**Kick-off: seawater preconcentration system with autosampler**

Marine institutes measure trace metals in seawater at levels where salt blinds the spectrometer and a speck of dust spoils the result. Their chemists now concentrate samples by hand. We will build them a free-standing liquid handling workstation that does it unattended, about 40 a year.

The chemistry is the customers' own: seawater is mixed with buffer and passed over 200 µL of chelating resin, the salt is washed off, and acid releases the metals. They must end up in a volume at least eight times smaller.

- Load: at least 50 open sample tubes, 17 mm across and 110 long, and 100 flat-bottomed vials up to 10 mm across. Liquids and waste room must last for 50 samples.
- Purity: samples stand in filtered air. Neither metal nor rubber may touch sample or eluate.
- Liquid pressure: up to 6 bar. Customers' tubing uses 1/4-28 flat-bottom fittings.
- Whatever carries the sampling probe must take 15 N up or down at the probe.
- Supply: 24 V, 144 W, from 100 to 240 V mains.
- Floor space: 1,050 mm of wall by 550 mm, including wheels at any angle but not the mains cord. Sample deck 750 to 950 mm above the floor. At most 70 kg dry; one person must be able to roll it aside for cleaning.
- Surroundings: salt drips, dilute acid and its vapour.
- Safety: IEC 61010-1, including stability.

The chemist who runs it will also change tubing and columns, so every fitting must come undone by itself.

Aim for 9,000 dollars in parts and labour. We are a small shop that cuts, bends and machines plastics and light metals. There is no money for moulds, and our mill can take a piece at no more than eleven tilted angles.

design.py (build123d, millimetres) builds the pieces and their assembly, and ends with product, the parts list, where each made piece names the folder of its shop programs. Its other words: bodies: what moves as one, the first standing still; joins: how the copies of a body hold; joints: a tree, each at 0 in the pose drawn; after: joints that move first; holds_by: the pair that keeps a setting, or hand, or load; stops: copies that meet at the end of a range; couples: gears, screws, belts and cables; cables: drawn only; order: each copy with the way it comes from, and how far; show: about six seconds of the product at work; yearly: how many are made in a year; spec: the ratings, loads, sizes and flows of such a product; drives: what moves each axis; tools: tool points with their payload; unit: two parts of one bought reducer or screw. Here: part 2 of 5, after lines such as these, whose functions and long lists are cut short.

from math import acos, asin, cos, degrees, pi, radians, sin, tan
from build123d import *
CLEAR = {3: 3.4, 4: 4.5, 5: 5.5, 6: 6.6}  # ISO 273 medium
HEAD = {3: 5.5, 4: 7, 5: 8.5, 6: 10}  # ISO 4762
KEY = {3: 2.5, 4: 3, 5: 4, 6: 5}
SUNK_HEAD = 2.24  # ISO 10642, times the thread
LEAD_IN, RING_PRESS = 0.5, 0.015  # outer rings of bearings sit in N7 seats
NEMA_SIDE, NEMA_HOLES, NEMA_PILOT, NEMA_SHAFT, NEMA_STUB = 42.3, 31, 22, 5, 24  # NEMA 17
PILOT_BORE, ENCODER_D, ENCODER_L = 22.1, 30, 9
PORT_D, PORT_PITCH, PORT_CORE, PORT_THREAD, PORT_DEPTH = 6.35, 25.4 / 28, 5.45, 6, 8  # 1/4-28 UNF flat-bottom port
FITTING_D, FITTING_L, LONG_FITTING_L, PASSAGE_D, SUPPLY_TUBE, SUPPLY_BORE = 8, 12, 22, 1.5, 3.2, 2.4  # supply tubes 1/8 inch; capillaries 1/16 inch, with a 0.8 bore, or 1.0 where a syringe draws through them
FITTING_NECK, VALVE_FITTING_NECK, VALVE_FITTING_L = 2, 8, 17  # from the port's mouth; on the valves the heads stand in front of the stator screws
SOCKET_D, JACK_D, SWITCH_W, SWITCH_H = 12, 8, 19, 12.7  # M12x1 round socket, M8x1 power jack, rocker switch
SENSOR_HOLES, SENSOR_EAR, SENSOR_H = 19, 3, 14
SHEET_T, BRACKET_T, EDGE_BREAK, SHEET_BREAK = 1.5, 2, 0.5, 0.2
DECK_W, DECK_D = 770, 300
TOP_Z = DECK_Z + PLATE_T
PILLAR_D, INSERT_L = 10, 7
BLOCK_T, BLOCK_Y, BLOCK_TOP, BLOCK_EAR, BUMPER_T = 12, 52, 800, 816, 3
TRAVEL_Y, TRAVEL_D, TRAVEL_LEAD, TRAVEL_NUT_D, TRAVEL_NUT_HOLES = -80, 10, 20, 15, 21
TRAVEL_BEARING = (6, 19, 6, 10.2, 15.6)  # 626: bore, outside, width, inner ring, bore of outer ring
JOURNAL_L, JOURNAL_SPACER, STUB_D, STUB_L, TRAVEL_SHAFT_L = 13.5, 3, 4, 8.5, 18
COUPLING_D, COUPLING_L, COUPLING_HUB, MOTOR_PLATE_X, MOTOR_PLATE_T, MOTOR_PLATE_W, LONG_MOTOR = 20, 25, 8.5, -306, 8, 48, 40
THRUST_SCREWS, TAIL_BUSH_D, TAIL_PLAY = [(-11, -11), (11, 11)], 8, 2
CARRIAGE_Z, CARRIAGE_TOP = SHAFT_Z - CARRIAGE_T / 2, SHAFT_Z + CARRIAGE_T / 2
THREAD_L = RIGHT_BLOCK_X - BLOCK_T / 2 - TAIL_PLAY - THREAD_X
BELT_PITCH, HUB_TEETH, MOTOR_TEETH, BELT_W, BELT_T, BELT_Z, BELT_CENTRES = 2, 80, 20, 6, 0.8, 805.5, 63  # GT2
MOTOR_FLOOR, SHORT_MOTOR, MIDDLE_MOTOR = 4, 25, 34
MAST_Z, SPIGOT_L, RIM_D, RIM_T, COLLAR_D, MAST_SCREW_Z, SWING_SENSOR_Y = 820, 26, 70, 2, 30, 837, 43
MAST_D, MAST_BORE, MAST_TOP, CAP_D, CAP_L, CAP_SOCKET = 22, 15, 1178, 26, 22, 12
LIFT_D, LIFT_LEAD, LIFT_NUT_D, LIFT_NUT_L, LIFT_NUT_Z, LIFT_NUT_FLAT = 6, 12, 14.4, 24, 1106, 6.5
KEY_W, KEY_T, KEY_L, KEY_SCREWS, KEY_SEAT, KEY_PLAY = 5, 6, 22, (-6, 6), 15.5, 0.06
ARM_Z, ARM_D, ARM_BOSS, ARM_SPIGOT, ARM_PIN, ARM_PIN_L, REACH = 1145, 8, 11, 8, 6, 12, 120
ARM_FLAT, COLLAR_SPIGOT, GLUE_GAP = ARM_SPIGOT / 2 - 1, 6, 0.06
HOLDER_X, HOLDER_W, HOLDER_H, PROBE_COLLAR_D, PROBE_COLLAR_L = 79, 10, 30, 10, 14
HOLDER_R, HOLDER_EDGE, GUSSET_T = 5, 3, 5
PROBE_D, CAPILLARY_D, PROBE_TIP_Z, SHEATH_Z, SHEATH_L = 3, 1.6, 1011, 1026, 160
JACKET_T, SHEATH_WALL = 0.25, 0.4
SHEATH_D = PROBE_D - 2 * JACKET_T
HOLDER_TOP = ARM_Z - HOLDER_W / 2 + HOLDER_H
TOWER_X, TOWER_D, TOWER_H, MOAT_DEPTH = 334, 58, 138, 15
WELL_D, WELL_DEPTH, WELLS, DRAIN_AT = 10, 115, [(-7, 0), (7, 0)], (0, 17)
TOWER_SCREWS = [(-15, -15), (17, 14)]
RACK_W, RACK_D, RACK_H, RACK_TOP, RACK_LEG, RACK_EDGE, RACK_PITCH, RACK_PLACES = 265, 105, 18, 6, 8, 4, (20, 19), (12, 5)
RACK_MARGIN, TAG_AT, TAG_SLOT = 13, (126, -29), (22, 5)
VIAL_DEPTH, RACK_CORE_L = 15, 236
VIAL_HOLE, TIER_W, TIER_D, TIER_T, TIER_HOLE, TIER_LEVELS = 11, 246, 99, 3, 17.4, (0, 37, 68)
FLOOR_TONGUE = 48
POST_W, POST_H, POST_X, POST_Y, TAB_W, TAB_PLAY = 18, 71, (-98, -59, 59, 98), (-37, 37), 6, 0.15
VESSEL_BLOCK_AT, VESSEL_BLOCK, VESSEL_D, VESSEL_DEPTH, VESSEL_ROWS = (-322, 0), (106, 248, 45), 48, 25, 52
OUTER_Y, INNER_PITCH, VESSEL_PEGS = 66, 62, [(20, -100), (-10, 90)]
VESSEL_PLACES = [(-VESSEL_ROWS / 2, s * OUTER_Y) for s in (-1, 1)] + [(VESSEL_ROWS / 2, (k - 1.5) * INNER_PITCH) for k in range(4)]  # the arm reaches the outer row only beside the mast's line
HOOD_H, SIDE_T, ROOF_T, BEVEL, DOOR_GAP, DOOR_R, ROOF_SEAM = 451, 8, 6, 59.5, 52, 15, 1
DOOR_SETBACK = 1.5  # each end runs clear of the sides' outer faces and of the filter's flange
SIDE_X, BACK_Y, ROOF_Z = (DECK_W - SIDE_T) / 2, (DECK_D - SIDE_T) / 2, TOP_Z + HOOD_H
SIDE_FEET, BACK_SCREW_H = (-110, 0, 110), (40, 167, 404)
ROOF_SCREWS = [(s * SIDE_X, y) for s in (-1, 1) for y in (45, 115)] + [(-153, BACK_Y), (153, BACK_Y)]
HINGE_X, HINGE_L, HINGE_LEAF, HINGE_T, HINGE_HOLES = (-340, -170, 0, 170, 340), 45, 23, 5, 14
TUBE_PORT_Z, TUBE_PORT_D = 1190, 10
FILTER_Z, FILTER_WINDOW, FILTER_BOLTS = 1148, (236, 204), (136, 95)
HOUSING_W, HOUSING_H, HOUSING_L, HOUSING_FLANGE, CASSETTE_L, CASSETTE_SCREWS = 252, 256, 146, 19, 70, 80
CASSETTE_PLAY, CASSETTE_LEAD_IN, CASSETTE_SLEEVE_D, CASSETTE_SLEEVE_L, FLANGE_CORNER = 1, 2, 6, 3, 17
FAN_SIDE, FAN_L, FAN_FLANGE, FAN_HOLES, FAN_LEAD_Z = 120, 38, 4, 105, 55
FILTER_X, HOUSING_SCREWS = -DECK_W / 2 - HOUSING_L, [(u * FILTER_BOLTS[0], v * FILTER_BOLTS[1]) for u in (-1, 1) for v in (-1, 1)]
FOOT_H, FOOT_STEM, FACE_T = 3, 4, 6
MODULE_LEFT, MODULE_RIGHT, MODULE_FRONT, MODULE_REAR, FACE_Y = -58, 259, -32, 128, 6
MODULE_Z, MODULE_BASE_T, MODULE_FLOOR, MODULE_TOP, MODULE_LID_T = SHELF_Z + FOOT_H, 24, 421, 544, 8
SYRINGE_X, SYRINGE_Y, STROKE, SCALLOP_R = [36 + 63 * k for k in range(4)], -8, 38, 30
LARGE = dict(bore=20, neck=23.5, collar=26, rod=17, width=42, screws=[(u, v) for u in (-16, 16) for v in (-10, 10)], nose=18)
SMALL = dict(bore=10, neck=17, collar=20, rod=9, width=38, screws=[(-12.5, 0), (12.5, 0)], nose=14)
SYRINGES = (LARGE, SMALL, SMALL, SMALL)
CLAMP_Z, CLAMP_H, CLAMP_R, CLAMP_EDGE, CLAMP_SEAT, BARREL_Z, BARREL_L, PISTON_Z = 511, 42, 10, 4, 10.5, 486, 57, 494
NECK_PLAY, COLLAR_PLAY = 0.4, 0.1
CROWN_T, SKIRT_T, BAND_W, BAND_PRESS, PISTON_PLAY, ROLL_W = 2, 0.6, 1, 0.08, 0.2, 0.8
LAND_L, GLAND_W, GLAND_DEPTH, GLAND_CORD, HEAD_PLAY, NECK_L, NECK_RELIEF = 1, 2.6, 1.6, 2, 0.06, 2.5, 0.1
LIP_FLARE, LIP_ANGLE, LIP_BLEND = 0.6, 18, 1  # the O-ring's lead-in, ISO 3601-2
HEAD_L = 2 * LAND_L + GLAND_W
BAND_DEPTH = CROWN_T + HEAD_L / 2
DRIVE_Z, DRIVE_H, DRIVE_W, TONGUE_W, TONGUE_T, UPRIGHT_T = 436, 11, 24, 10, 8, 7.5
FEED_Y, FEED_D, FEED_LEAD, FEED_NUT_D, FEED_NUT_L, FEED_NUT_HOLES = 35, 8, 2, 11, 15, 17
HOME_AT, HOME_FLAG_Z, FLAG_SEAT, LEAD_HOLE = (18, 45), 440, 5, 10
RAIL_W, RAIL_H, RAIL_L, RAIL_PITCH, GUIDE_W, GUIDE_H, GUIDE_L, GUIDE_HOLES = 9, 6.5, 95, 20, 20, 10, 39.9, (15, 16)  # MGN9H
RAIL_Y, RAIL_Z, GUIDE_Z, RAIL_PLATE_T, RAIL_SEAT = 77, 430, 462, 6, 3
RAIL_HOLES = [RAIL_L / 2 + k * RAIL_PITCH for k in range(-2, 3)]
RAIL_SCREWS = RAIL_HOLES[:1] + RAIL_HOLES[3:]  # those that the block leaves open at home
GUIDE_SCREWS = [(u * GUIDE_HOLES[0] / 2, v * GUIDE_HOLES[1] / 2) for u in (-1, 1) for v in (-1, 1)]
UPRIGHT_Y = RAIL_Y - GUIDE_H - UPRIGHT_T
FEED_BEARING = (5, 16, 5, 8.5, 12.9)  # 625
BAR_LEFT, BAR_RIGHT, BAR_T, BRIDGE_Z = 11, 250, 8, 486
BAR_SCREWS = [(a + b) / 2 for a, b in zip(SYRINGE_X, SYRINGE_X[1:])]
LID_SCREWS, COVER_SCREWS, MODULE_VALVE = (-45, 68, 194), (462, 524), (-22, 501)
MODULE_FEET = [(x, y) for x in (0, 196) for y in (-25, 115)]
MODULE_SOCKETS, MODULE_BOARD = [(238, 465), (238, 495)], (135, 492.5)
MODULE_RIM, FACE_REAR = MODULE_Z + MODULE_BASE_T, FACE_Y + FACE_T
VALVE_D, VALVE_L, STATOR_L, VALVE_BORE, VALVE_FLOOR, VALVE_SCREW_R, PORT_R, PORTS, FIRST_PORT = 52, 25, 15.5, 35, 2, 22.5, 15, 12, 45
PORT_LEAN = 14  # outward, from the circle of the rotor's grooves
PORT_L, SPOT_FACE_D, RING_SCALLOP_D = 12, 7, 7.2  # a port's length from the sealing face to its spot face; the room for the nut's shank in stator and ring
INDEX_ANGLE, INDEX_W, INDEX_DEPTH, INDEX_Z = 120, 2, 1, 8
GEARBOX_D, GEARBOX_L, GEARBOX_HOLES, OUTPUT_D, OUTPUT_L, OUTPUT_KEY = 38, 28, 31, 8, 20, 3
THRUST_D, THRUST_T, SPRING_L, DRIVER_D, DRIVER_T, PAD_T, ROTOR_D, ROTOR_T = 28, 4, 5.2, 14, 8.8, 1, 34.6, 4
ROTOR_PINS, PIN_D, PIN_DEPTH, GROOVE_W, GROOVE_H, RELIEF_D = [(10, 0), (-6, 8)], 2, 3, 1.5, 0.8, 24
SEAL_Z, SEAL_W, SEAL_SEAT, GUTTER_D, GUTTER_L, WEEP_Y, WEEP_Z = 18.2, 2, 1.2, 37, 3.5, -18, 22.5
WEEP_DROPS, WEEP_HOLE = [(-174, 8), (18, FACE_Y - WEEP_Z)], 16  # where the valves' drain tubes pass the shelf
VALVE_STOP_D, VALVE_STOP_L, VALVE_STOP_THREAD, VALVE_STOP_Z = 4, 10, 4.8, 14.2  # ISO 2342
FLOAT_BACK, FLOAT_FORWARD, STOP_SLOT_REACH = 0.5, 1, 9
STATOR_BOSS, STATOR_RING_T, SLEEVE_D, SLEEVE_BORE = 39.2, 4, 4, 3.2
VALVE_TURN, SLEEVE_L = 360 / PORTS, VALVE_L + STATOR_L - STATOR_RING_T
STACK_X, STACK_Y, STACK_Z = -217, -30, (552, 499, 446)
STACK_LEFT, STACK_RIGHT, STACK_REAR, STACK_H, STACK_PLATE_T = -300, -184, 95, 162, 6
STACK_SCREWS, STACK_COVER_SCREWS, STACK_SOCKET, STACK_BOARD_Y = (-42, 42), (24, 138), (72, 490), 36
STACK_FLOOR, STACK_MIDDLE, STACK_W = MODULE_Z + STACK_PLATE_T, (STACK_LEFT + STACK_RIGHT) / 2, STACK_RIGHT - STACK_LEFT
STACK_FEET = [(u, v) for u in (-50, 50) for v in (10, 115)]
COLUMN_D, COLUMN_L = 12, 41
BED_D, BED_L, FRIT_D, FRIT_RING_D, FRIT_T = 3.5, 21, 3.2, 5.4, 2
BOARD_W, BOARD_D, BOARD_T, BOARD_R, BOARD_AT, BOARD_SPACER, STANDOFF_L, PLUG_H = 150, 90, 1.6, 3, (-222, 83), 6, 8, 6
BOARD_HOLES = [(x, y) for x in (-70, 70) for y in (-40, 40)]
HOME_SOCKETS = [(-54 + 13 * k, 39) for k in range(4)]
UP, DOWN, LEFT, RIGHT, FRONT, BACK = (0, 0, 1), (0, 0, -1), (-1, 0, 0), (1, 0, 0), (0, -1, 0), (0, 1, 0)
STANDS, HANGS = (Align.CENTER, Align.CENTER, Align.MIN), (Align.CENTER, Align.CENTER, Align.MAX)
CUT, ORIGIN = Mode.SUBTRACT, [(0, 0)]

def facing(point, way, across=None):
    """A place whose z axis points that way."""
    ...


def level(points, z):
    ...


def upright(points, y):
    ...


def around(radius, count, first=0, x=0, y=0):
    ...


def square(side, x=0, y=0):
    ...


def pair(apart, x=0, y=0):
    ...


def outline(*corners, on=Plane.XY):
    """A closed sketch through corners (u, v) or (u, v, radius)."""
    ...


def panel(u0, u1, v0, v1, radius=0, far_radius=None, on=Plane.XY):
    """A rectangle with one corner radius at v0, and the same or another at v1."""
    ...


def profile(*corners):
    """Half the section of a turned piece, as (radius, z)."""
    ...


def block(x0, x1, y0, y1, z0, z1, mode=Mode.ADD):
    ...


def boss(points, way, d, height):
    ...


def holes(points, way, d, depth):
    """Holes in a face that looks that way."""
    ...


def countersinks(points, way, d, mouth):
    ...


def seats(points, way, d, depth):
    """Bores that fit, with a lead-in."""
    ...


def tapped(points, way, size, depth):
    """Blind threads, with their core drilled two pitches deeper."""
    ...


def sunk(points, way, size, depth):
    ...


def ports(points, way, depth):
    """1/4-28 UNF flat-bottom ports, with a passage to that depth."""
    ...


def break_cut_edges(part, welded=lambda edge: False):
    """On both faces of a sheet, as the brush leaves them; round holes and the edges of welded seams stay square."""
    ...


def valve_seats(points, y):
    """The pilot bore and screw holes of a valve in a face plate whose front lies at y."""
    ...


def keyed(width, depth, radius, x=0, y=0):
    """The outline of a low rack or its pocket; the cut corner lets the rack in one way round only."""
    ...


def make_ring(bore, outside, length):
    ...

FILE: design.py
def make_probe_holder():
    """An elbow with a rounded back, stiffened by a gusset."""
    w, top, inner = HOLDER_W / 2, HOLDER_TOP - ARM_Z, REACH - 7
    with BuildPart() as part:
        extrude(outline((HOLDER_X, -w), (REACH + w, -w, HOLDER_R), (REACH + w, top), (inner, top), (inner, w, 2.5), (HOLDER_X, w), on=Plane.XZ), w, both=True)
        fillet([e for e in part.edges().filter_by(Axis.Y, reverse=True) if e.center().Z < HOLDER_R - w - 1 or e.center().X > REACH + w - 1], HOLDER_EDGE)
        extrude(outline((HOLDER_X + 2, w), (REACH - 2, w), (REACH - 2, top), (inner, top), (inner, top - 4, 2.5), on=Plane.XZ), GUSSET_T / 2, both=True)
        seats([(HOLDER_X, 0, 0)], LEFT, ARM_PIN, ARM_PIN_L + 1)
        holes([(REACH, 0, top)], UP, PROBE_D + 0.1, HOLDER_H)
        seats([(REACH, 0, top)], UP, COLLAR_SPIGOT, 7)
    return part.part


def make_probe_collar():
    r, spigot, bore, c = PROBE_COLLAR_D / 2, (COLLAR_SPIGOT - GLUE_GAP) / 2, PROBE_D / 2 + 0.05, LEAD_IN
    with BuildPart() as part:
        revolve(profile((bore, -6), (spigot - c, -6), (spigot, c - 6), (spigot, 0), (r, 0), (r, PROBE_COLLAR_L - 1), (r - 1, PROBE_COLLAR_L), (bore, PROBE_COLLAR_L)), Axis.Z)
        holes([(-r, 0, PROBE_COLLAR_L / 2)], LEFT, 3, r)
    return part.part


def make_probe_sheath():
    return make_ring(SHEATH_D - 2 * SHEATH_WALL, SHEATH_D, SHEATH_L)


def make_probe_jacket():
    """About the probe's tip. Shrunk over the sheath and fused onto the sample line below it, so only fluoropolymer is wetted."""
    bore, nose, sheath, r, z = CAPILLARY_D / 2, CAPILLARY_D / 2 + JACKET_T, SHEATH_D / 2, PROBE_D / 2, SHEATH_Z - PROBE_TIP_Z
    with BuildPart() as part:
        revolve(profile((bore, -nose), (nose, -nose), (nose, z - 2), (r, z), (r, z + SHEATH_L), (sheath, z + SHEATH_L), (sheath, z), (bore, z)), Axis.Z)
        extrude(outline((-2, -2), (2, -2), (2, 2), on=Plane.XZ), 2, both=True, mode=CUT)  # slanted tip
    return part.part


# ---- Deck furniture
def make_rinse_tower():
    r, floor = TOWER_D / 2, TOWER_H - MOAT_DEPTH
    with BuildPart() as part:
        boss(level(ORIGIN, 0), UP, TOWER_D, TOWER_H)
        holes(level(ORIGIN, TOWER_H), UP, TOWER_D - 6, MOAT_DEPTH)  # overflow moat
        with BuildSketch(Plane.XY.offset(floor)):
            SlotCenterToCenter(WELLS[1][0] - WELLS[0][0], WELL_D + 7)
        extrude(amount=MOAT_DEPTH - 4)
        holes(level(WELLS, TOWER_H), UP, WELL_D, WELL_DEPTH)
        countersinks(level(WELLS, TOWER_H - 4), UP, WELL_D, WELL_D + 2.5)
        holes(level([DRAIN_AT], floor), UP, WELL_D, WELL_DEPTH - MOAT_DEPTH)
        ports(level(WELLS + [DRAIN_AT], 0), DOWN, PORT_DEPTH)
        holes(level(WELLS + [DRAIN_AT], 0), DOWN, SUPPLY_BORE, TOWER_H - WELL_DEPTH)
        tapped(level(TOWER_SCREWS, 0), DOWN, 4, 10)
    return part.part


def make_low_rack():
    """Flat-bottomed vials stand on the floors of its blind holes; the fingers go under its two ends."""
    y, middle = RACK_D / 2, -RACK_MARGIN / 2
    with BuildPart() as part:
        extrude(outline(*keyed(RACK_W, RACK_D, 3)), RACK_H)
        for s in (-1, 1):
            extrude(panel(*sorted((middle + s * RACK_CORE_L / 2, s * RACK_W)), RACK_LEG - y, y - RACK_LEG, 4.5), RACK_H - RACK_TOP, mode=CUT)
        with BuildSketch(Plane.YZ):
            with Locations((-y, RACK_H), (y, RACK_H)):
                Rectangle(2 * RACK_EDGE, 2 * RACK_EDGE)
            with Locations((RACK_EDGE - y, RACK_H - RACK_EDGE), (y - RACK_EDGE, RACK_H - RACK_EDGE)):
                Circle(RACK_EDGE, mode=CUT)
        extrude(amount=RACK_W, both=True, mode=CUT)
        with Locations((middle, 0, RACK_H)), GridLocations(*RACK_PITCH, *RACK_PLACES):
            Cylinder(VIAL_HOLE / 2, VIAL_DEPTH, align=HANGS, mode=CUT)
        with BuildSketch():
            with Locations(TAG_AT):
                SlotOverall(*TAG_SLOT, rotation=90)
        extrude(amount=RACK_H, mode=CUT)
    return part.part


def make_rack_tier(opening=TIER_HOLE, length=TIER_W):
    """For tubes up to 17 across and 110 long."""
    with BuildPart() as part:
        with BuildSketch():
            RectangleRounded(TIER_W, TIER_D, 3)
            RectangleRounded(length, FLOOR_TONGUE, 3)
            with Locations([(x, 0) for x in POST_X]):
                Rectangle(TAB_W, TIER_D + 2 * TIER_T)  # tabs for the posts
            with Locations([(0, y) for y in POST_Y]):
                Rectangle(TIER_W + 2 * TIER_T, TAB_W)
            with GridLocations(*RACK_PITCH, *RACK_PLACES):
                Rectangle(opening, opening, mode=CUT)
        extrude(amount=TIER_T)
    return part.part


def make_rack_floor():
    """Its ends reach to those of the deck's pocket."""
    return make_rack_tier(TIER_HOLE / 2, RACK_W)


def make_rack_post():
    with BuildPart() as part:
        with BuildSketch():
            Rectangle(POST_W, POST_H, align=(Align.CENTER, Align.MIN))
            with Locations([(0, z + TIER_T / 2) for z in TIER_LEVELS]):
                Rectangle(TAB_W + TAB_PLAY, TIER_T + TAB_PLAY, mode=CUT)
        extrude(amount=TIER_T)
    return part.part


def make_vessel_block():
    width, depth, height = VESSEL_BLOCK
    with BuildPart() as part:
        extrude(panel(-width / 2, width / 2, -depth / 2, depth / 2, 3), height)
        with BuildSketch(Plane.XY.offset(height)):
            with Locations(*VESSEL_PLACES):
                Circle(VESSEL_D / 2 + 0.5)
        extrude(amount=-VESSEL_DEPTH, mode=CUT)
        extrude(panel(-24, 24, 6, 17, 4, on=Plane.XZ.offset(depth / 2)), -5, mode=CUT)  # finger grip
        tapped(level(VESSEL_PEGS, 0), DOWN, 4, 12)  # two screw heads peg it to the deck
    return part.part


# ---- Hood
def make_right_side(filter_window=False):
    front, rear, t = -DECK_D / 2, DECK_D / 2 - SIDE_T, SIDE_T / 2
    y, z, middle = FILTER_WINDOW[0] / 2, FILTER_WINDOW[1] / 2, FILTER_Z - TOP_Z
    with BuildPart() as part:
        extrude(outline((front, 0), (rear, 0), (rear, HOOD_H), (front + BEVEL, HOOD_H, 10), (front, HOOD_H - BEVEL, 10), on=Plane.YZ), t, both=True)
        tapped([(0, v, 0) for v in SIDE_FEET], DOWN, 4, 10)
        tapped([(0, rear, h) for h in BACK_SCREW_H], BACK, 4, 10)
        tapped([(0, v, HOOD_H) for x, v in ROOF_SCREWS if x == SIDE_X], UP, 4, 12)
        if filter_window:
            extrude(panel(-y, y, middle - z, middle + z, 6, on=Plane.YZ), t, both=True, mode=CUT)
            holes([(t, u, middle + v) for u, v in HOUSING_SCREWS], RIGHT, CLEAR[4], SIDE_T)
    return part.part


def make_left_side():
    return make_right_side(filter_window=True)


def make_hood_back():
    with BuildPart() as part:
        block(-DECK_W / 2, DECK_W / 2, DECK_D / 2 - SIDE_T, DECK_D / 2, 0, HOOD_H)
        holes([(s * SIDE_X, DECK_D / 2, h) for s in (-1, 1) for h in BACK_SCREW_H], BACK, CLEAR[4], SIDE_T)
        holes([(0, DECK_D / 2, TUBE_PORT_Z - TOP_Z)], BACK, TUBE_PORT_D, SIDE_T)
        tapped([(x, y, HOOD_H) for x, y in ROOF_SCREWS if y == BACK_Y], UP, 4, 12)
    return part.part


HINGE_SCREWS = [p for x in HINGE_X for p, _ in pair(2 * HINGE_HOLES, x)]


def make_hood_roof():
    with BuildPart() as part:
        block(-DECK_W / 2, DECK_W / 2, ROOF_SEAM, DECK_D / 2, 0, ROOF_T)
        holes(level(ROOF_SCREWS, 0), DOWN, CLEAR[4], ROOF_T)
        holes([(x, HINGE_HOLES, 0) for x in HINGE_SCREWS], DOWN, CLEAR[4], ROOF_T)
    return part.part


def make_hood_door():
    """About the underside of the roof, at the seam."""
    t, front, foot, grow = ROOF_T, -DECK_D / 2, DOOR_GAP - HOOD_H, ROOF_T * tan(radians(22.5))
    with BuildPart() as part:
        extrude(outline((-ROOF_SEAM, 0), (front + BEVEL, 0, t), (front, -BEVEL, t), (front, foot), (front - t, foot), (front - t, grow - BEVEL, 2 * t), (front + BEVEL - grow, t, 2 * t), (-ROOF_SEAM, t), on=Plane.YZ), DECK_W / 2 - DOOR_SETBACK, both=True)
        fillet(part.edges().filter_by(Axis.Y).group_by(Axis.Z)[0], DOOR_R)
        holes([(x, -HINGE_HOLES, 0) for x in HINGE_SCREWS], DOWN, CLEAR[4], t)
    return part.part


def make_filter_housing(brushed=True):
    """A folded box whose inlet face lies on z = 0. Its four corners, with their reliefs, are welded airtight."""
    t, x, y, top, relief, seam = SHEET_T, HOUSING_W / 2, HOUSING_H / 2, HOUSING_L, 3.5, 0.2
    with BuildPart() as part:
        extrude(outline((-x, 0, 2 * t), (x, 0, 2 * t), (x, top - t, t), (x + HOUSING_FLANGE, top - t), (x + HOUSING_FLANGE, top), (x - t, top, 2 * t), (x - t, t, t),
                        (t - x, t, t), (t - x, top, 2 * t), (-x - HOUSING_FLANGE, top), (-x - HOUSING_FLANGE, top - t), (-x, top - t, t), on=Plane.XZ), y - t - seam, both=True)
        chamfer(part.edges().filter_by(Axis.Z).filter_by(lambda e: abs(e.center().X) > x + HOUSING_FLANGE - t), FLANGE_CORNER)  # follows the hood's bevel
        with GridLocations(0, 2 * y, 1, 2):
            Box(3 * x, 2 * relief, 2 * relief, mode=CUT)
        extrude(outline((-y, 0, 2 * t), (y, 0, 2 * t), (y, top), (y - t, top), (y - t, t, t), (t - y, t, t), (t - y, top), (-y, top), on=Plane.YZ), x - relief, both=True)
        for s in (-1, 1):
            block(-x, x, s * (y - t / 2) - t / 2, s * (y - t / 2) + t / 2, relief, top)  # the end walls lap the side walls' edges
        with BuildSketch():
            for k in range(-5, 6):
                with Locations((0, 10 * k)):
                    SlotOverall(2 * round((56**2 - (10 * k) ** 2) ** 0.5), 6)
        extrude(amount=t, mode=CUT)
        holes(level(square(FAN_HOLES), 0), DOWN, CLEAR[4], t)
        holes(level(HOUSING_SCREWS, top), UP, CLEAR[4], t)
        for way, d in ((FRONT, CLEAR[4]), (BACK, CASSETTE_SLEEVE_D + 0.3)):  # the cassette is screwed to the floor; sleeves on its top slide in the roof's holes
            holes([(s * CASSETTE_SCREWS, way[1] * y, top - CASSETTE_L / 2) for s in (-1, 1)], way, d, t)
        holes([(CASSETTE_SCREWS, -y, FAN_LEAD_Z)], FRONT, 8, t)
        if brushed:
            break_cut_edges(part, welded=lambda e: abs(e.center().X) >= x - relief and y - relief <= abs(e.center().Y) < y)
    return part.part


# ---- Syringe module
def make_module_base():
    top, depth = Plane.XY.offset(MODULE_BASE_T), MODULE_RIM - MODULE_FLOOR
    with BuildPart() as part:
        extrude(panel(MODULE_LEFT, MODULE_RIGHT, MODULE_FRONT, MODULE_REAR, 2), MODULE_BASE_T)
        extrude(panel(SYRINGE_X[0] - SCALLOP_R, SYRINGE_X[-1] + SCALLOP_R, FACE_Y, RAIL_Y + RAIL_PLATE_T + 4, 0, 5, on=top), -depth, mode=CUT)
        holes([(x, FACE_Y - 2, MODULE_BASE_T) for x in SYRINGE_X], UP, 2 * SCALLOP_R, depth)
        sunk([(x, FACE_Y + FACE_T / 2, 0) for x in SYRINGE_X], DOWN, 3, MODULE_BASE_T)
        holes(level(MODULE_FEET, 0), DOWN, FOOT_STEM, FOOT_H + 0.5)
        holes(level(WEEP_DROPS[1:], 0), DOWN, SUPPLY_TUBE + 0.8, MODULE_BASE_T)  # for the valve's drain tube
    return part.part


def make_module_face():
    left, right, low, rim, top = MODULE_LEFT + SHEET_T, MODULE_RIGHT - SHEET_T, MODULE_FLOOR - MODULE_Z, MODULE_BASE_T, MODULE_TOP - MODULE_Z
    front, middle = Plane.XZ.offset(-FACE_Y), FACE_Y + FACE_T / 2
    with BuildPart() as part:
        extrude(outline((left, rim), (BAR_LEFT, rim, 3.5), (BAR_LEFT, low), (BAR_RIGHT, low), (BAR_RIGHT, rim, 3.5), (right, rim), (right, top), (left, top), on=front), -FACE_T)
        for x in SYRINGE_X:
            extrude(panel(x - TONGUE_W / 2 - 0.5, x + TONGUE_W / 2 + 0.5, DRIVE_Z - MODULE_Z - 3, DRIVE_Z - MODULE_Z + TONGUE_T + STROKE + 3, 3.5, on=front), -FACE_T, mode=CUT)
        holes([(x + u, FACE_Y, CLAMP_Z - MODULE_Z + v) for x, size in zip(SYRINGE_X, SYRINGES) for u, v in size["screws"]], FRONT, 3, FACE_T)
        sunk([(x, FACE_Y, z + BAR_T / 2 - MODULE_Z) for x in BAR_SCREWS for z in (MODULE_FLOOR, BRIDGE_Z)], FRONT, 3, FACE_T)
        valve_seats([(MODULE_VALVE[0], MODULE_VALVE[1] - MODULE_Z)], FACE_Y)
        tapped([(x, middle, low) for x in SYRINGE_X], DOWN, 3, 7)
        tapped([(x, middle, top) for x in LID_SCREWS], UP, 3, 9)
        for x, way in ((left, LEFT), (right, RIGHT)):
            tapped([(x, middle, z - MODULE_Z) for z in COVER_SCREWS], way, 3, 6)
    return part.part


def make_module_lid():
    with BuildPart() as part:
        extrude(panel(MODULE_LEFT, MODULE_RIGHT, FACE_Y - 5, MODULE_REAR, 2), MODULE_LID_T)
        sunk([(x, FACE_Y + FACE_T / 2, MODULE_LID_T) for x in LID_SCREWS], UP, 3, MODULE_LID_T)
    return part.part

def cover_section(left, right, front, rear):
    t = SHEET_T
    return outline((left, front), (left + t, front), (left + t, rear - t, t), (right - t, rear - t, t), (right - t, front), (right, front), (right, rear, 2 * t), (left, rear, 2 * t))


def make_module_cover(brushed=True):
    with BuildPart() as part:
        extrude(cover_section(MODULE_LEFT, MODULE_RIGHT, FACE_Y - 1, MODULE_REAR), MODULE_TOP - MODULE_RIM)
        holes([(MODULE_LEFT, FACE_Y + FACE_T / 2, z - MODULE_RIM) for z in COVER_SCREWS], LEFT, CLEAR[3], MODULE_RIGHT - MODULE_LEFT)
        holes([(MODULE_BOARD[0] + u, MODULE_REAR, MODULE_BOARD[1] + v - MODULE_RIM) for u, v in BOARD_HOLES], BACK, 4.2, SHEET_T)
        holes([(x, MODULE_REAR, z - MODULE_RIM) for x, z in MODULE_SOCKETS], BACK, SOCKET_D + 0.2, SHEET_T)
        with Locations(facing((0, MODULE_REAR, 52), BACK)), GridLocations(9, 0, 9, 1):
            Box(4, 60, SHEET_T, align=HANGS, mode=CUT)  # vents
        if brushed:
            break_cut_edges(part)
    return part.part


def make_motor_bridge():
    w = DRIVE_W / 2 + 1
    with BuildPart() as part:
        block(BAR_LEFT, BAR_RIGHT, FACE_REAR, RAIL_Y, 0, BAR_T)
        for x in SYRINGE_X:
            extrude(panel(x - w, x + w, UPRIGHT_Y - 4, RAIL_Y, 4.5, 0), BAR_T, mode=CUT)  # way for arm and guide
        seats([(x, FEED_Y, BAR_T) for x in SYRINGE_X], UP, PILOT_BORE, BAR_T)
        holes([(u, v, 0) for x in SYRINGE_X for u, v in square(NEMA_HOLES, x, FEED_Y)], DOWN, CLEAR[3], BAR_T)
        for y, way in ((FACE_REAR, FRONT), (RAIL_Y, BACK)):
            tapped([(x, y, BAR_T / 2) for x in BAR_SCREWS], way, 3, 8)
    return part.part


def make_foot_bar():
    _, outside, width, _, _ = FEED_BEARING
    with BuildPart() as part:
        block(BAR_LEFT, BAR_RIGHT, FACE_REAR, RAIL_Y, 0, BAR_T)
        holes([(x, FEED_Y, BAR_T) for x in SYRINGE_X], UP, 13, BAR_T)
        seats([(x, FEED_Y, BAR_T) for x in SYRINGE_X], UP, outside - RING_PRESS, width)
        holes([(x + HOME_AT[0], HOME_AT[1] + s * SENSOR_HOLES / 2, 0) for x in SYRINGE_X for s in (-1, 1)], DOWN, 3, BAR_T)
        for y, way in ((FACE_REAR, FRONT), (RAIL_Y, BACK)):
            tapped([(x, y, BAR_T / 2) for x in BAR_SCREWS], way, 3, 8)
    return part.part


HOME_LEAD_Z = MODULE_BOARD[1] - HOME_SOCKETS[0][1]


def make_rail_plate():
    """Carries the four ball guides, and closes face, foot bar and bridge to a box."""
    rear, rail = RAIL_Y + RAIL_PLATE_T, RAIL_Z - MODULE_FLOOR
    with BuildPart() as part:
        extrude(panel(BAR_LEFT, BAR_RIGHT, 0, rail + RAIL_L, 0, 3, on=Plane.XZ.offset(-RAIL_Y)), -RAIL_PLATE_T)
        sunk([(x, rear, z + BAR_T / 2) for x in BAR_SCREWS for z in (0, BRIDGE_Z - MODULE_FLOOR)], BACK, 3, RAIL_PLATE_T)
        holes([(x, rear, rail + z) for x in SYRINGE_X for z in RAIL_SCREWS], BACK, 3, RAIL_PLATE_T)
        holes([(x + HOME_AT[0], rear, HOME_LEAD_Z - MODULE_FLOOR) for x in SYRINGE_X], BACK, LEAD_HOLE, RAIL_PLATE_T)  # for the sensors' leads
    return part.part


def make_plunger_arm():
    """Its upright is screwed to a ball guide, which takes the plunger's 9 N m of overhang and bears 18."""
    w, front, rear, nose, guide = DRIVE_W / 2, FACE_REAR + 8, RAIL_Y - GUIDE_H, SYRINGE_Y - 6, GUIDE_Z - DRIVE_Z
    top = guide + GUIDE_HOLES[1] / 2 + 4
    with BuildPart() as part:
        extrude(outline((nose, 0), (rear, 0), (rear, top), (UPRIGHT_Y, top), (UPRIGHT_Y, DRIVE_H, 3.2), (front, DRIVE_H), (front - 6, TONGUE_T, 5), (nose, TONGUE_T), on=Plane.YZ), w, both=True)
        for x in (-w, TONGUE_W / 2):
            block(x, x + w - TONGUE_W / 2, nose, front, 0, DRIVE_H, CUT)
        seats([(0, FEED_Y, 0)], DOWN, FEED_NUT_D + 0.1, DRIVE_H)
        tapped(level(pair(FEED_NUT_HOLES, 0, FEED_Y), 0), DOWN, 3, 8)
        holes([(0, SYRINGE_Y, 0)], DOWN, CLEAR[4], TONGUE_T)
        holes([(u, rear, guide + v) for u, v in GUIDE_SCREWS], BACK, CLEAR[3], UPRIGHT_T)
        holes([(w, HOME_AT[1], HOME_FLAG_Z - DRIVE_Z)], RIGHT, PIN_D, FLAG_SEAT)
    return part.part


def make_small_barrel(size=SMALL):
    bore, neck, collar, c = size["bore"] / 2, size["neck"] / 2, size["collar"] / 2, LEAD_IN
    low, high, end = CLAMP_Z - CLAMP_H / 2 - BARREL_Z, CLAMP_Z + CLAMP_H / 2 - BARREL_Z, PISTON_Z + STROKE + 1 - BARREL_Z
    with BuildPart() as part:
        revolve(profile((bore + c, 0), (collar, 0), (collar, low), (neck, low), (neck, high), (collar, high), (collar, BARREL_L - c), (collar - c, BARREL_L), (0, BARREL_L), (0, end), (bore, end), (bore, 3 * c)), Axis.Z)
        ports(level(ORIGIN, BARREL_L), UP, BARREL_L)
    return part.part


def make_large_barrel():
    return make_small_barrel(LARGE)


PLUNGER_Z = DRIVE_Z + TONGUE_T
HEAD_TOP = PISTON_Z - CROWN_T - PLUNGER_Z


def piston_radii(size):
    """Of the piston's skirt inside, of its rolled rim, and of the O-ring's seat on the plunger."""
    skirt = size["bore"] / 2 - SKIRT_T
    return skirt, skirt - ROLL_W, skirt - GLAND_DEPTH


def make_small_plunger(size=SMALL):
    """Its head carries the piston, and in a gland the O-ring that spreads the piston's skirt."""
    (skirt, rim, seat), rod, top, foot = piston_radii(size), size["rod"] / 2, HEAD_TOP, size["collar"] / 2 - 1
    head, neck, back, waist = skirt - HEAD_PLAY / 2, rim - NECK_RELIEF, top - HEAD_L, top - HEAD_L - NECK_L
    with BuildPart() as part:
        revolve(profile((0, 0), (foot, 0), (foot, 3), (rod, 3), (rod, waist), (neck, waist), (neck, back), (head, back), (head, back + LAND_L), (seat, back + LAND_L),
                        (seat, top - LAND_L), (head, top - LAND_L), (head, top - 0.7), (head - 0.4, top), (0, top)), Axis.Z)
        tapped(level(ORIGIN, 0), DOWN, 4, 10)
    return part.part


def make_large_plunger():
    return make_small_plunger(LARGE)


def make_small_piston(size=SMALL, rolled=True):
    """A PTFE cap, about its crown. Its flared lip, wider than the free O-ring, leads it over ring and plunger head; then the rim is rolled in hot behind the head, and carries
    the lip in with it. The dry O-ring inside, squeezed 20 %, presses its band on the bore with 1.3 N/mm, or 13 bar, in filling as in delivery, and follows wear and cold flow."""
    (skirt, rim, _), band, r = piston_radii(size), (size["bore"] + BAND_PRESS) / 2, (size["bore"] - PISTON_PLAY) / 2
    near, far, ramp, back, wall = BAND_W / 2 - BAND_DEPTH, -BAND_W / 2 - BAND_DEPTH, 0.6, -CROWN_T - HEAD_L, r - skirt
    throat, root = (rim, back - wall) if rolled else (skirt, back - wall - ROLL_W)
    end = root - LIP_FLARE / tan(radians(LIP_ANGLE))
    lip = [(throat + wall, root), (throat + LIP_FLARE + wall, end), (throat + LIP_FLARE, end), (throat, root, LIP_BLEND)]
    mouth = [(r, root), *lip, (rim, back), (skirt, back)] if rolled else lip
    with BuildPart() as part:
        revolve(profile((0, 0), (r, 0), (r, near + ramp), (band, near), (band, far), (r, far - ramp), *mouth, (skirt, -CROWN_T), (0, -CROWN_T)), Axis.Z)
    return part.part


def make_large_piston(rolled=True):
    return make_small_piston(LARGE, rolled)


def make_clamp_half(size, depth, front=False):
    """About the barrel's axis, which lies along y; the half rises along z. The halves meet with play round the barrel, which its collars hold."""
    w, h = size["width"] / 2, (CLAMP_H - COLLAR_PLAY) / 2
    with BuildPart() as part:
        extrude(panel(-w, w, -h, h, CLAMP_R), depth)
        if front:
            fillet(part.edges().group_by(Axis.Z)[-1], CLAMP_EDGE)
            holes(level(size["screws"], depth), UP, 6, depth - CLAMP_SEAT)
        holes([(0, h, 0)], BACK, size["neck"] + NECK_PLAY, CLAMP_H)
        holes(level(size["screws"], depth), UP, CLEAR[3], depth)
    return part.part


def make_small_saddle():
    return make_clamp_half(SMALL, FACE_Y - SYRINGE_Y)


def make_large_saddle():
    return make_clamp_half(LARGE, FACE_Y - SYRINGE_Y)


def make_small_clamp():
    return make_clamp_half(SMALL, SMALL["nose"], front=True)


def make_large_clamp():
    return make_clamp_half(LARGE, LARGE["nose"], front=True)


# ---- Valves: z runs forward from the face plate
DRIVER_Z = VALVE_FLOOR + THRUST_T + SPRING_L
ROTOR_Z = VALVE_L - ROTOR_T
STOP_SLOT_Z = (VALVE_STOP_Z - VALVE_STOP_D / 2 - FLOAT_BACK, VALVE_STOP_Z + VALVE_STOP_D / 2 + FLOAT_FORWARD)
STOP_SLOT_HALVES = {0: (-VALVE_STOP_D / 2, STOP_SLOT_REACH), VALVE_TURN: (-STOP_SLOT_REACH, VALVE_STOP_D / 2)}  # by angle: its sides, across the pin
*LEANING_ANGLES, STRAIGHT_ANGLE = [FIRST_PORT + k * VALVE_TURN for k in range(PORTS)]
LEANING_PORTS = [Rot(0, 0, angle) * Pos(PORT_R, 0, 0) * Rot(0, PORT_LEAN, 0) * Pos(0, 0, PORT_L) for angle in LEANING_ANGLES]
STRAIGHT_PORT = Rot(0, 0, STRAIGHT_ANGLE) * Pos(PORT_R, 0, STATOR_L)  # the mill takes eleven leans a piece, so the last port stands straight
PORT_MOUTHS = LEANING_PORTS + [STRAIGHT_PORT]


def make_valve_body():
    """What seeps past the rotor gathers in a gutter and leaves by a drain tube. The flat ends of the slot stop the rotor in its two positions,
    and let the driver follow the springs by 1 mm in both."""
    r, bore, pilot, gutter, c = VALVE_D / 2, VALVE_BORE / 2, NEMA_PILOT / 2, GUTTER_D / 2, LEAD_IN
    with BuildPart() as part:
        revolve(profile((8, -2), (pilot - c, -2), (pilot, c - 2), (pilot, 0), (r, 0), (r, VALVE_L), (gutter, VALVE_L), (gutter, VALVE_L - GUTTER_L), (bore, VALVE_L - GUTTER_L - 1),
                        (bore, VALVE_FLOOR + 2), (THRUST_D / 2 + 0.1, VALVE_FLOOR + 2), (THRUST_D / 2 + 0.1, VALVE_FLOOR), (8, VALVE_FLOOR)), Axis.Z)
        holes(level(around(VALVE_SCREW_R, 3, 90), 0), DOWN, SLEEVE_D + 0.1, VALVE_L)
        holes([(r, WEEP_Y, WEEP_Z)], RIGHT, SUPPLY_TUBE, r)  # the drain tube is pushed in
        for angle, sides in STOP_SLOT_HALVES.items():
            extrude(panel(*sides, *STOP_SLOT_Z, VALVE_STOP_D / 2, on=Plane.YZ.rotated((0, 0, angle))), r, mode=CUT)
        with BuildSketch(Plane.YZ.rotated((0, 0, INDEX_ANGLE)).offset(r)):
            with Locations((0, VALVE_L)):
                SlotCenterToCenter(2 * (VALVE_L - INDEX_Z), INDEX_W, rotation=90)
        extrude(amount=-INDEX_DEPTH, mode=CUT)  # index groove
    return part.part


def make_valve_driver():
    """Its O-ring keeps seepage from the springs and the bearing behind it."""
    r, hub, bore, top, c = ROTOR_D / 2, DRIVER_D / 2, OUTPUT_D / 2 + 0.025, DRIVER_Z + DRIVER_T, LEAD_IN
    root, near, far = VALVE_BORE / 2 - SEAL_SEAT, SEAL_Z - SEAL_W / 2, SEAL_Z + SEAL_W / 2
    with BuildPart() as part:
        revolve(profile((bore + c, 1), (hub - c, 1), (hub, 1 + c), (hub, DRIVER_Z), (r - c, DRIVER_Z), (r, DRIVER_Z + c), (r, near), (root, near), (root, far), (r, far), (r, top), (bore, top), (bore, 1 + c)), Axis.Z)
        block(0, OUTPUT_D / 2 + 1.4, -OUTPUT_KEY / 2 - 0.025, OUTPUT_KEY / 2 + 0.025, 0, top, CUT)  # keyway, DIN 6885
        holes(level(ROTOR_PINS, top), UP, PIN_D, PIN_DEPTH)
        tapped([(r, 0, VALVE_STOP_Z)], RIGHT, VALVE_STOP_D, VALVE_STOP_THREAD + 0.4)
    return part.part


def make_rotor_pad():
    with BuildPart() as part:
        boss(level(ORIGIN, 0), UP, ROTOR_D - 0.6, PAD_T)
        holes(level(ROTOR_PINS, 0), DOWN, PIN_D + 0.5, PAD_T)
    return part.part


def make_switching_rotor(every=2):
    """Each groove joins two neighbouring ports. The middle is relieved, so the springs' 630 N press the sealing ring at 13 bar, twice the liquid's 6."""
    with BuildPart() as part:
        boss(level(ORIGIN, 0), UP, ROTOR_D, ROTOR_T)
        holes(level(ROTOR_PINS, 0), DOWN, PIN_D + 0.1, 2.5)
        holes(level(ORIGIN, ROTOR_T), UP, RELIEF_D, 0.4)
        with BuildSketch(Plane.XY.offset(ROTOR_T)):
            for k in range(0, PORTS, every):
                SlotArc(Edge.make_circle(PORT_R, start_angle=FIRST_PORT + k * VALVE_TURN, end_angle=FIRST_PORT + (k + 1) * VALVE_TURN), GROOVE_W + 0.1)
        extrude(amount=-GROOVE_H, mode=CUT)
    return part.part


def make_reagent_rotor():
    return make_switching_rotor(every=3)


def make_valve_stator():
    """The 1/4-28 UNF flat-bottom ports lean outward, so the nuts fan out and each can be turned by itself."""
    r, step, flange = VALVE_D / 2, STATOR_BOSS / 2, STATOR_L - STATOR_RING_T
    with BuildPart() as part:
        revolve(profile((0, 0), (r, 0), (r, flange), (step, flange), (step, STATOR_L - LEAD_IN), (step - LEAD_IN, STATOR_L), (0, STATOR_L)), Axis.Z)
        with Locations(*LEANING_PORTS):
            Cylinder(SPOT_FACE_D / 2, STATOR_L, align=STANDS, mode=CUT)
        with Locations(*PORT_MOUTHS):
            for d, depth in ((PORT_D, PORT_THREAD), (PORT_CORE, PORT_DEPTH), (PASSAGE_D, STATOR_L)):
                Cylinder(d / 2, depth, align=HANGS, mode=CUT)
        holes(level(around(VALVE_SCREW_R, 3, 90), 0), DOWN, SLEEVE_D + 0.1, flange)
    return part.part


def make_stator_ring():
    """Spreads the springs' force over the stator's flange; its bore is scalloped round the leaning nuts."""
    with BuildPart() as part:
        boss(level(ORIGIN, 0), UP, VALVE_D, STATOR_RING_T)
        holes(level(ORIGIN, 0), DOWN, STATOR_BOSS + 0.4, STATOR_RING_T)
        holes(level(around(PORT_R + STATOR_L * tan(radians(PORT_LEAN)), PORTS, FIRST_PORT), 0), DOWN, RING_SCALLOP_D, STATOR_RING_T)
        holes(level(around(VALVE_SCREW_R, 3, 90), 0), DOWN, SLEEVE_BORE, STATOR_RING_T)
    return part.part


def make_stator_sleeve():
    """Stands between ring and face plate, so the screws' preload passes no plastic."""
    return make_ring(SLEEVE_BORE, SLEEVE_D, SLEEVE_L)


def make_stack_face():
    x, middle = STACK_W / 2 - SHEET_T, FACE_T / 2
    with BuildPart() as part:
        block(-x, x, 0, FACE_T, 0, STACK_H)
        valve_seats([(STACK_X - STACK_MIDDLE, z - STACK_FLOOR) for z in STACK_Z], 0)
        for z, way in ((0, DOWN), (STACK_H, UP)):
            tapped([(u, middle, z) for u in STACK_SCREWS], way, 3, 7)
        for way in (LEFT, RIGHT):
            tapped([(way[0] * x, middle, z) for z in STACK_COVER_SCREWS], way, 3, 6)
    return part.part


def make_stack_plate():
    with BuildPart() as part:
        extrude(panel(-STACK_W / 2, STACK_W / 2, 0, STACK_REAR - STACK_Y, 0, 3), STACK_PLATE_T)
        holes([(u, FACE_T / 2, 0) for u in STACK_SCREWS], DOWN, CLEAR[3], STACK_PLATE_T)
        holes(level(STACK_FEET, 0), DOWN, FOOT_STEM, FOOT_H + 0.5)
    return part.part


def make_stack_cover():
    x, rear = STACK_W / 2, STACK_REAR - STACK_Y
    with BuildPart() as part:
        extrude(cover_section(-x, x, -1, rear), STACK_H)
        holes([(-x, FACE_T / 2, z) for z in STACK_COVER_SCREWS], LEFT, CLEAR[3], STACK_W)
        holes([(-x, STACK_BOARD_Y - STACK_Y + v, STACK_H / 2 + u) for u, v in BOARD_HOLES], LEFT, 4.2, SHEET_T)
        holes([(x, STACK_SOCKET[0] - STACK_Y, STACK_SOCKET[1] - STACK_FLOOR)], RIGHT, SOCKET_D + 0.2, SHEET_T)
        with Locations(facing((0, rear, STACK_H / 2), BACK)), GridLocations(9, 70, 9, 2):
            Box(4, 55, SHEET_T, align=HANGS, mode=CUT)  # vents
    return part.part


def make_column_body():
    """A resin bed of 200 microlitres between two frits. At each end the ferrule seals on the frit's solid ring, and the ring on the shoulder round the bed."""
    r, end, c = COLUMN_D / 2, COLUMN_L / 2, LEAD_IN
    with BuildPart() as part:
        revolve(profile((BED_D / 2, -end), (r - c, -end), (r, c - end), (r, end - c), (r - c, end), (BED_D / 2, end)), Axis.Z)
        for way in (UP, DOWN):
            holes(level(ORIGIN, way[2] * end), way, PORT_D, PORT_THREAD)
            holes(level(ORIGIN, way[2] * end), way, PORT_CORE, end - BED_L / 2)
    return part.part


def make_motion_board():
    with BuildPart() as part:
        extrude(panel(-BOARD_W / 2, BOARD_W / 2, -BOARD_D / 2, BOARD_D / 2, BOARD_R), BOARD_T)
        holes(level(BOARD_HOLES, 0), DOWN, 3.2, BOARD_T)
    return part.part


# ---- Bought parts
def hex_socket(z, size, depth):
    with BuildSketch(Plane.XY.offset(z)) as sketch:
        RegularPolygon(size / 2, 6, major_radius=False)
    extrude(sketch.sketch, -depth, mode=CUT)


def make_cap_screw(size, length):
    with BuildPart() as part:
        boss(level(ORIGIN, 0), DOWN, size, length)
        boss(level(ORIGIN, 0), UP, HEAD[size], size)
        hex_socket(size, KEY[size], size / 2)
    return part.part


def make_button_screw(size, length):
    r, h = 0.95 * size, 0.55 * size
    with BuildPart() as part:
        revolve(profile((0, -length), (size / 2, -length), (size / 2, 0), (r, 0), (r, 0.2 * h), (0.75 * r, 0.7 * h), (0.4 * r, h), (0, h)), Axis.Z)
        hex_socket(h, KEY[size] - 0.5, 0.6 * h)
    return part.part


def make_sunk_screw(size, length):
    r = SUNK_HEAD * size / 2
    with BuildPart() as part:
        revolve(profile((0, -length), (size / 2, -length), (size / 2, size / 2 - r), (r, 0), (0, 0)), Axis.Z)
        hex_socket(0, KEY[size] - 0.5, 0.4 * size)
    return part.part


def make_set_screw(size, length):
    with BuildPart() as part:
        revolve(profile((0, -length), (0.38 * size, -length), (size / 2, 0.12 * size - length), (size / 2, 0), (0, 0)), Axis.Z)
        hex_socket(0, size / 2, size / 2)
    return part.part


def make_headless_screw(size, length):
    """About its tip."""
    with BuildPart() as part:
        boss(level(ORIGIN, 0), UP, size, length)
        block(-size, size, -0.2, 0.2, length - 0.9, length, CUT)
    return part.part


def make_thumbscrew(size, length, head, height):
    with BuildPart() as part:
        boss(level(ORIGIN, 0), DOWN, size, length)
        with BuildSketch():
            Circle(head / 2)
            with PolarLocations(head / 2 + 0.2, 12):
                Circle(0.6, mode=CUT)
        extrude(amount=height)
    return part.part


def make_nut(size, flats, height):
    with BuildPart() as part:
        with BuildSketch():
            RegularPolygon(flats / 2, 6, major_radius=False)
            Circle(size / 2, mode=CUT)
        extrude(amount=height)
    return part.part


def make_lock_nut(size, flats, height):
    with BuildPart() as part:
        with BuildSketch():
            RegularPolygon(flats / 2, 6, major_radius=False)
        extrude(amount=0.8 * size)
        boss(level(ORIGIN, 0), UP, flats - 0.4, height)
        holes(level(ORIGIN, 0), DOWN, size, height)
    return part.part


def make_rod(d, length):
    c = min(d / 10, 0.8)
    with BuildPart() as part:
        revolve(profile((0, 0), (d / 2 - c, 0), (d / 2, c), (d / 2, length - c), (d / 2 - c, length), (0, length)), Axis.Z)
    return part.part


def make_inner_ring(bearing):
    return make_ring(bearing[0], bearing[3], bearing[2])


def make_outer_ring(bearing):
    """With its balls and seals, which lie 0.3 below the faces."""
    _, outside, width, inner, ring = bearing
    with BuildPart() as part:
        revolve(profile((inner / 2 + 0.02, 0.3), (ring / 2, 0.3), (ring / 2, 0), (outside / 2, 0), (outside / 2, width), (ring / 2, width), (ring / 2, width - 0.3), (inner / 2 + 0.02, width - 0.3)), Axis.Z)
    return part.part


def make_o_ring(bore, cord):
    with BuildPart() as part:
        Torus((bore + cord) / 2, cord / 2)
    return part.part


def make_insert():
    with BuildPart() as part:
        boss(level(ORIGIN, 0), DOWN, 6, INSERT_L)
        holes(level(ORIGIN, 0), UP, 5, INSERT_L)
    return part.part


def make_foot(stem=False):
    with BuildPart() as part:
        Cone(5, 6, FOOT_H, align=HANGS)
        if stem:
            boss(level(ORIGIN, 0), UP, FOOT_STEM, FOOT_H)
            boss(level(ORIGIN, 1), UP, FOOT_STEM + 0.5, 1)
    return part.part


def stepper_case(face, length, cover_plug=False):
    """A NEMA 17 stator behind z = face, with its plug."""
    with BuildSketch(Plane.XY.offset(face)) as sketch:
        Rectangle(NEMA_SIDE, NEMA_SIDE)
        chamfer(sketch.vertices(), 4.5)
    extrude(sketch.sketch, -length)
    if cover_plug:  # the plug lies in the encoder's cover, so that the lead can wind round under the stator
        block(-8, 8, 0, ENCODER_D / 2, face - length - ENCODER_L, face - length)
    else:
        block(-8, 8, 0, NEMA_SIDE / 2 + 4, face - length, face - length + 8)


def make_stepper(length, shaft=NEMA_SHAFT, rear_shaft=False, cover_plug=False):
    with BuildPart() as part:
        stepper_case(0, length, cover_plug)
        boss(level(ORIGIN, 0), UP, NEMA_PILOT, 2)
        boss(level(ORIGIN, -length), DOWN, ENCODER_D, ENCODER_L)
        holes(level(ORIGIN, -6), UP, 24.4, length - 12)
        holes(level(ORIGIN, 2), UP, shaft + 0.1, length)
        holes(level(square(NEMA_HOLES), 0), UP, 3, 5.5)
        if rear_shaft:
            holes(level(ORIGIN, -length - ENCODER_L), DOWN, shaft + 0.1, length)  # the encoder's cover is the open kind
    return part.part


def make_stepper_rotor(length, shaft=NEMA_SHAFT, stub=NEMA_STUB, journal=0, rear_shaft=False):
    with BuildPart() as part:
        boss(level(ORIGIN, 3 - length), UP, shaft, length - 3 + stub)
        boss(level(ORIGIN, -6.1), DOWN, 24, length - 12.2)
        if journal:
            boss(level(ORIGIN, stub), UP, journal, journal + 1)
        if rear_shaft:
            boss(level(ORIGIN, -length - ENCODER_L), UP, shaft, length)  # an anvil backs this end while the bearing goes on the journal
    return part.part


def make_gearmotor():
    with BuildPart() as part:
        stepper_case(-GEARBOX_L, MIDDLE_MOTOR)
        boss(level(ORIGIN, 0), DOWN, GEARBOX_D, GEARBOX_L)
        boss(level(ORIGIN, 0), UP, NEMA_PILOT, 2)
        boss(level(ORIGIN, -GEARBOX_L - MIDDLE_MOTOR), DOWN, ENCODER_D, ENCODER_L)
        holes(level(ORIGIN, 2), UP, OUTPUT_D + 0.1, 12)
        holes(level(ORIGIN, -8), UP, 22.2, 6)
        holes(level(around(GEARBOX_HOLES / 2, 4, 45), 0), UP, 3, 6)
    return part.part


def make_gearmotor_output():
    with BuildPart() as part:
        boss(level(ORIGIN, -8.1), DOWN, 22, 5.8)
        boss(level(ORIGIN, -8.1), UP, OUTPUT_D, OUTPUT_L + 8.1)
        block(0, OUTPUT_D / 2 + 1.2, -OUTPUT_KEY / 2, OUTPUT_KEY / 2, 8, OUTPUT_L - 1)
    return part.part


def make_travel_screw():
    """Its near end has a journal, a thread for the nut that clamps the bearing, and a stub for the coupling."""
    with BuildPart() as part:
        boss(level(ORIGIN, 0), UP, TRAVEL_D, THREAD_L)
        boss(level(ORIGIN, -JOURNAL_L), UP, TRAVEL_BEARING[0], JOURNAL_L + THREAD_L + TAIL_PLAY + BLOCK_T)
        boss(level(ORIGIN, -JOURNAL_L), DOWN, STUB_D, STUB_L)
    return part.part


def guide_channel(play):
    """The section of an MGN9 rail, whose foot lies on y = 0, with its two raceways."""
    w, h = RAIL_W / 2 + play, RAIL_H + play
    half = [(w, 0), (w, -3 + play), (w - 0.8, -3.8 + play), (w - 0.8, -4.4 - play), (w, -5.2 - play), (w, -h)]
    return outline(*half, *[(-x, y) for x, y in reversed(half)])


def make_guide_rail():
    with BuildPart() as part:
        extrude(guide_channel(0), RAIL_L, dir=UP)
        holes([(0, -RAIL_H, z) for z in RAIL_HOLES], FRONT, 3.5, RAIL_H)
        holes([(0, -RAIL_H, z) for z in RAIL_HOLES], FRONT, 6, RAIL_H - RAIL_SEAT)
    return part.part


def make_guide_block():
    """With its balls."""
    with BuildPart() as part:
        block(-GUIDE_W / 2, GUIDE_W / 2, -GUIDE_H, -2, -GUIDE_L / 2, GUIDE_L / 2)
        extrude(guide_channel(0.04), GUIDE_L, both=True, mode=CUT)
        holes(upright(GUIDE_SCREWS, -GUIDE_H), FRONT, 3, 3)
    return part.part


def make_flanged_nut(bore, body, length, apart):
    """The flange bears on z = 0 and lies above it."""
    with BuildPart() as part:
        boss(level(ORIGIN, 0), DOWN, body, length)
        with BuildSketch():
            Circle(apart / 2 + 3)
            Rectangle(2 * apart, body + 2, mode=Mode.INTERSECT)
        extrude(amount=3.5)
        holes(level(ORIGIN, 3.5), UP, bore + 0.1, length + 3.5)
        holes(level(pair(apart), 0), DOWN, CLEAR[3], 3.5)
    return part.part


def make_lift_nut():
    with BuildPart() as part:
        Cylinder(LIFT_NUT_D / 2, LIFT_NUT_L)
        block(-MAST_BORE, -LIFT_NUT_FLAT, -MAST_BORE, MAST_BORE, -LIFT_NUT_L, LIFT_NUT_L, CUT)
        Cylinder(LIFT_D / 2 + 0.05, LIFT_NUT_L, mode=CUT)
        holes([(-LIFT_NUT_FLAT, 0, v) for v in KEY_SCREWS], LEFT, 3, LIFT_NUT_FLAT)
    return part.part


COUPLING_SCREWS = (4, COUPLING_L - 4)


def make_coupling():
    with BuildPart() as part:
        boss(level(ORIGIN, 0), UP, COUPLING_D, COUPLING_L)
        holes(level(ORIGIN, 0), DOWN, NEMA_SHAFT, COUPLING_HUB)
        holes(level(ORIGIN, COUPLING_L), UP, STUB_D, COUPLING_HUB)
        holes([(0, COUPLING_D / 2, z) for z in COUPLING_SCREWS], BACK, 4, COUPLING_D / 2)
    return part.part


def tip_radius(teeth):
    return teeth * BELT_PITCH / (2 * pi) - 0.25


PULLEY_SCREW_Z = MAST_Z - 3.5


def make_pulley(teeth, bore, hub, nose=0):
    """About the carriage's top."""
    r, low, top = tip_radius(teeth), BELT_Z - CARRIAGE_TOP - 0.5, MAST_Z - CARRIAGE_TOP
    with BuildPart() as part:
        with BuildSketch(Plane.XY.offset(low)):
            Circle(r)
            with PolarLocations(r - 0.2, teeth):
                Circle(0.55, mode=CUT)
        extrude(amount=BELT_W + 1)
        boss([(0, 0, low - 1), (0, 0, low + BELT_W + 1)], UP, 2 * r + 3.5, 1)
        boss(level(ORIGIN, low + BELT_W + 2), UP, hub, top - low - BELT_W - 2)
        if nose:
            boss(level(ORIGIN, 0), UP, nose, low - 1)
        holes(level(ORIGIN, top), UP, bore, top)
        holes([(0, -hub / 2, PULLEY_SCREW_Z - CARRIAGE_TOP)], FRONT, 4, hub / 2)
    return part.part


def make_swing_belt():
    with BuildPart() as part:
        for grow, mode in ((BELT_T, Mode.ADD), (0, CUT)):
            large, small = tip_radius(HUB_TEETH) + grow, tip_radius(MOTOR_TEETH) + grow
            a = acos((large - small) / BELT_CENTRES)
            with BuildSketch():
                with BuildLine():
                    wrap = ThreePointArc((-large * cos(a), large * sin(a)), (large, 0), (-large * cos(a), -large * sin(a)))
                    end = ThreePointArc((-BELT_CENTRES - small * cos(a), -small * sin(a)), (-BELT_CENTRES - small, 0), (-BELT_CENTRES - small * cos(a), small * sin(a)))
                    Line(wrap @ 1, end @ 0)
                    Line(end @ 1, wrap @ 0)
                make_face()
            extrude(amount=BELT_W, mode=mode)
    return part.part


def make_slot_sensor():
    with BuildPart() as part:
        block(-12.5, 12.5, -3, 3, 0, SENSOR_EAR)
        block(-6.2, 6.2, -3, 3, 0, SENSOR_H)
        block(-2, 2, -3, 3, 5, SENSOR_H, CUT)
        holes(level(pair(SENSOR_HOLES), 0), DOWN, 3.2, SENSOR_EAR)
    return part.part


def make_thrust_race(low, high):
    return make_ring(DRIVER_D + 1, THRUST_D, high - low)


def make_disc_springs():
    """Four in series, 7.2 free, as fitted."""
    bore, r, t, discs = DRIVER_D / 2 + 0.1, THRUST_D / 2, 0.8, 4
    step = (SPRING_L - t) / discs
    with BuildPart() as part:
        for k in range(discs):
            near, far = (r, bore) if k % 2 == 0 else (bore, r)
            revolve(profile((near, k * step), (far, (k + 1) * step), (far, (k + 1) * step + t), (near, k * step + t)), Axis.Z)
        boss(level(ORIGIN, 0), UP, 2 * r, 0.3)
        boss(level(ORIGIN, SPRING_L), DOWN, 2 * r, 0.3)
        holes(level(ORIGIN, 0), DOWN, 2 * bore, SPRING_L)
    return part.part

def make_fitting(bore=CAPILLARY_D, length=FITTING_L, neck=FITTING_NECK):
    """A knurled 1/4-28 nut with its ferrule, which seals on the port's floor."""
    r, head, thread = PORT_D / 2, FITTING_D / 2, PORT_THREAD - 1.5
    with BuildPart() as part:
        revolve(profile((0, -PORT_DEPTH), (2.5, -PORT_DEPTH), (2.5, -thread), (r, -thread), (r, neck), (head, neck + 1), (head, length - 0.6), (head - 0.6, length), (0, length)), Axis.Z)
        if bore:
            holes(level(ORIGIN, length), UP, bore, length + PORT_DEPTH)
    return part.part


def make_valve_fitting(bore=CAPILLARY_D):
    return make_fitting(bore, VALVE_FITTING_L, VALVE_FITTING_NECK)


def make_drain_nipple():
    with BuildPart() as part:
        with BuildSketch():
            RegularPolygon(7, 6, major_radius=False)
        extrude(amount=5)
        boss(level(ORIGIN, 0), DOWN, 10, 8)
        boss(level(ORIGIN, 5), UP, 6.5, 16)
        holes(level(ORIGIN, -8), DOWN, 4.5, 29)
    return part.part


TEE_FACES = [((-11, 0, 6), LEFT), ((11, 0, 6), RIGHT), ((0, 0, 12), UP)]


def make_tee():
    with BuildPart() as part:
        block(-11, 11, -8, 8, 0, 12)
        for point, way in TEE_FACES:
            boss([point], way, FITTING_D, FITTING_L)
        holes([(11 + FITTING_L, 0, 6)], RIGHT, CAPILLARY_D, 2 * (11 + FITTING_L))
        holes([(0, 0, 12 + FITTING_L)], UP, CAPILLARY_D, 6 + FITTING_L)
        holes([(-11 - FITTING_L, 0, 6)], LEFT, SUPPLY_TUBE, FITTING_L + 6)
    return part.part
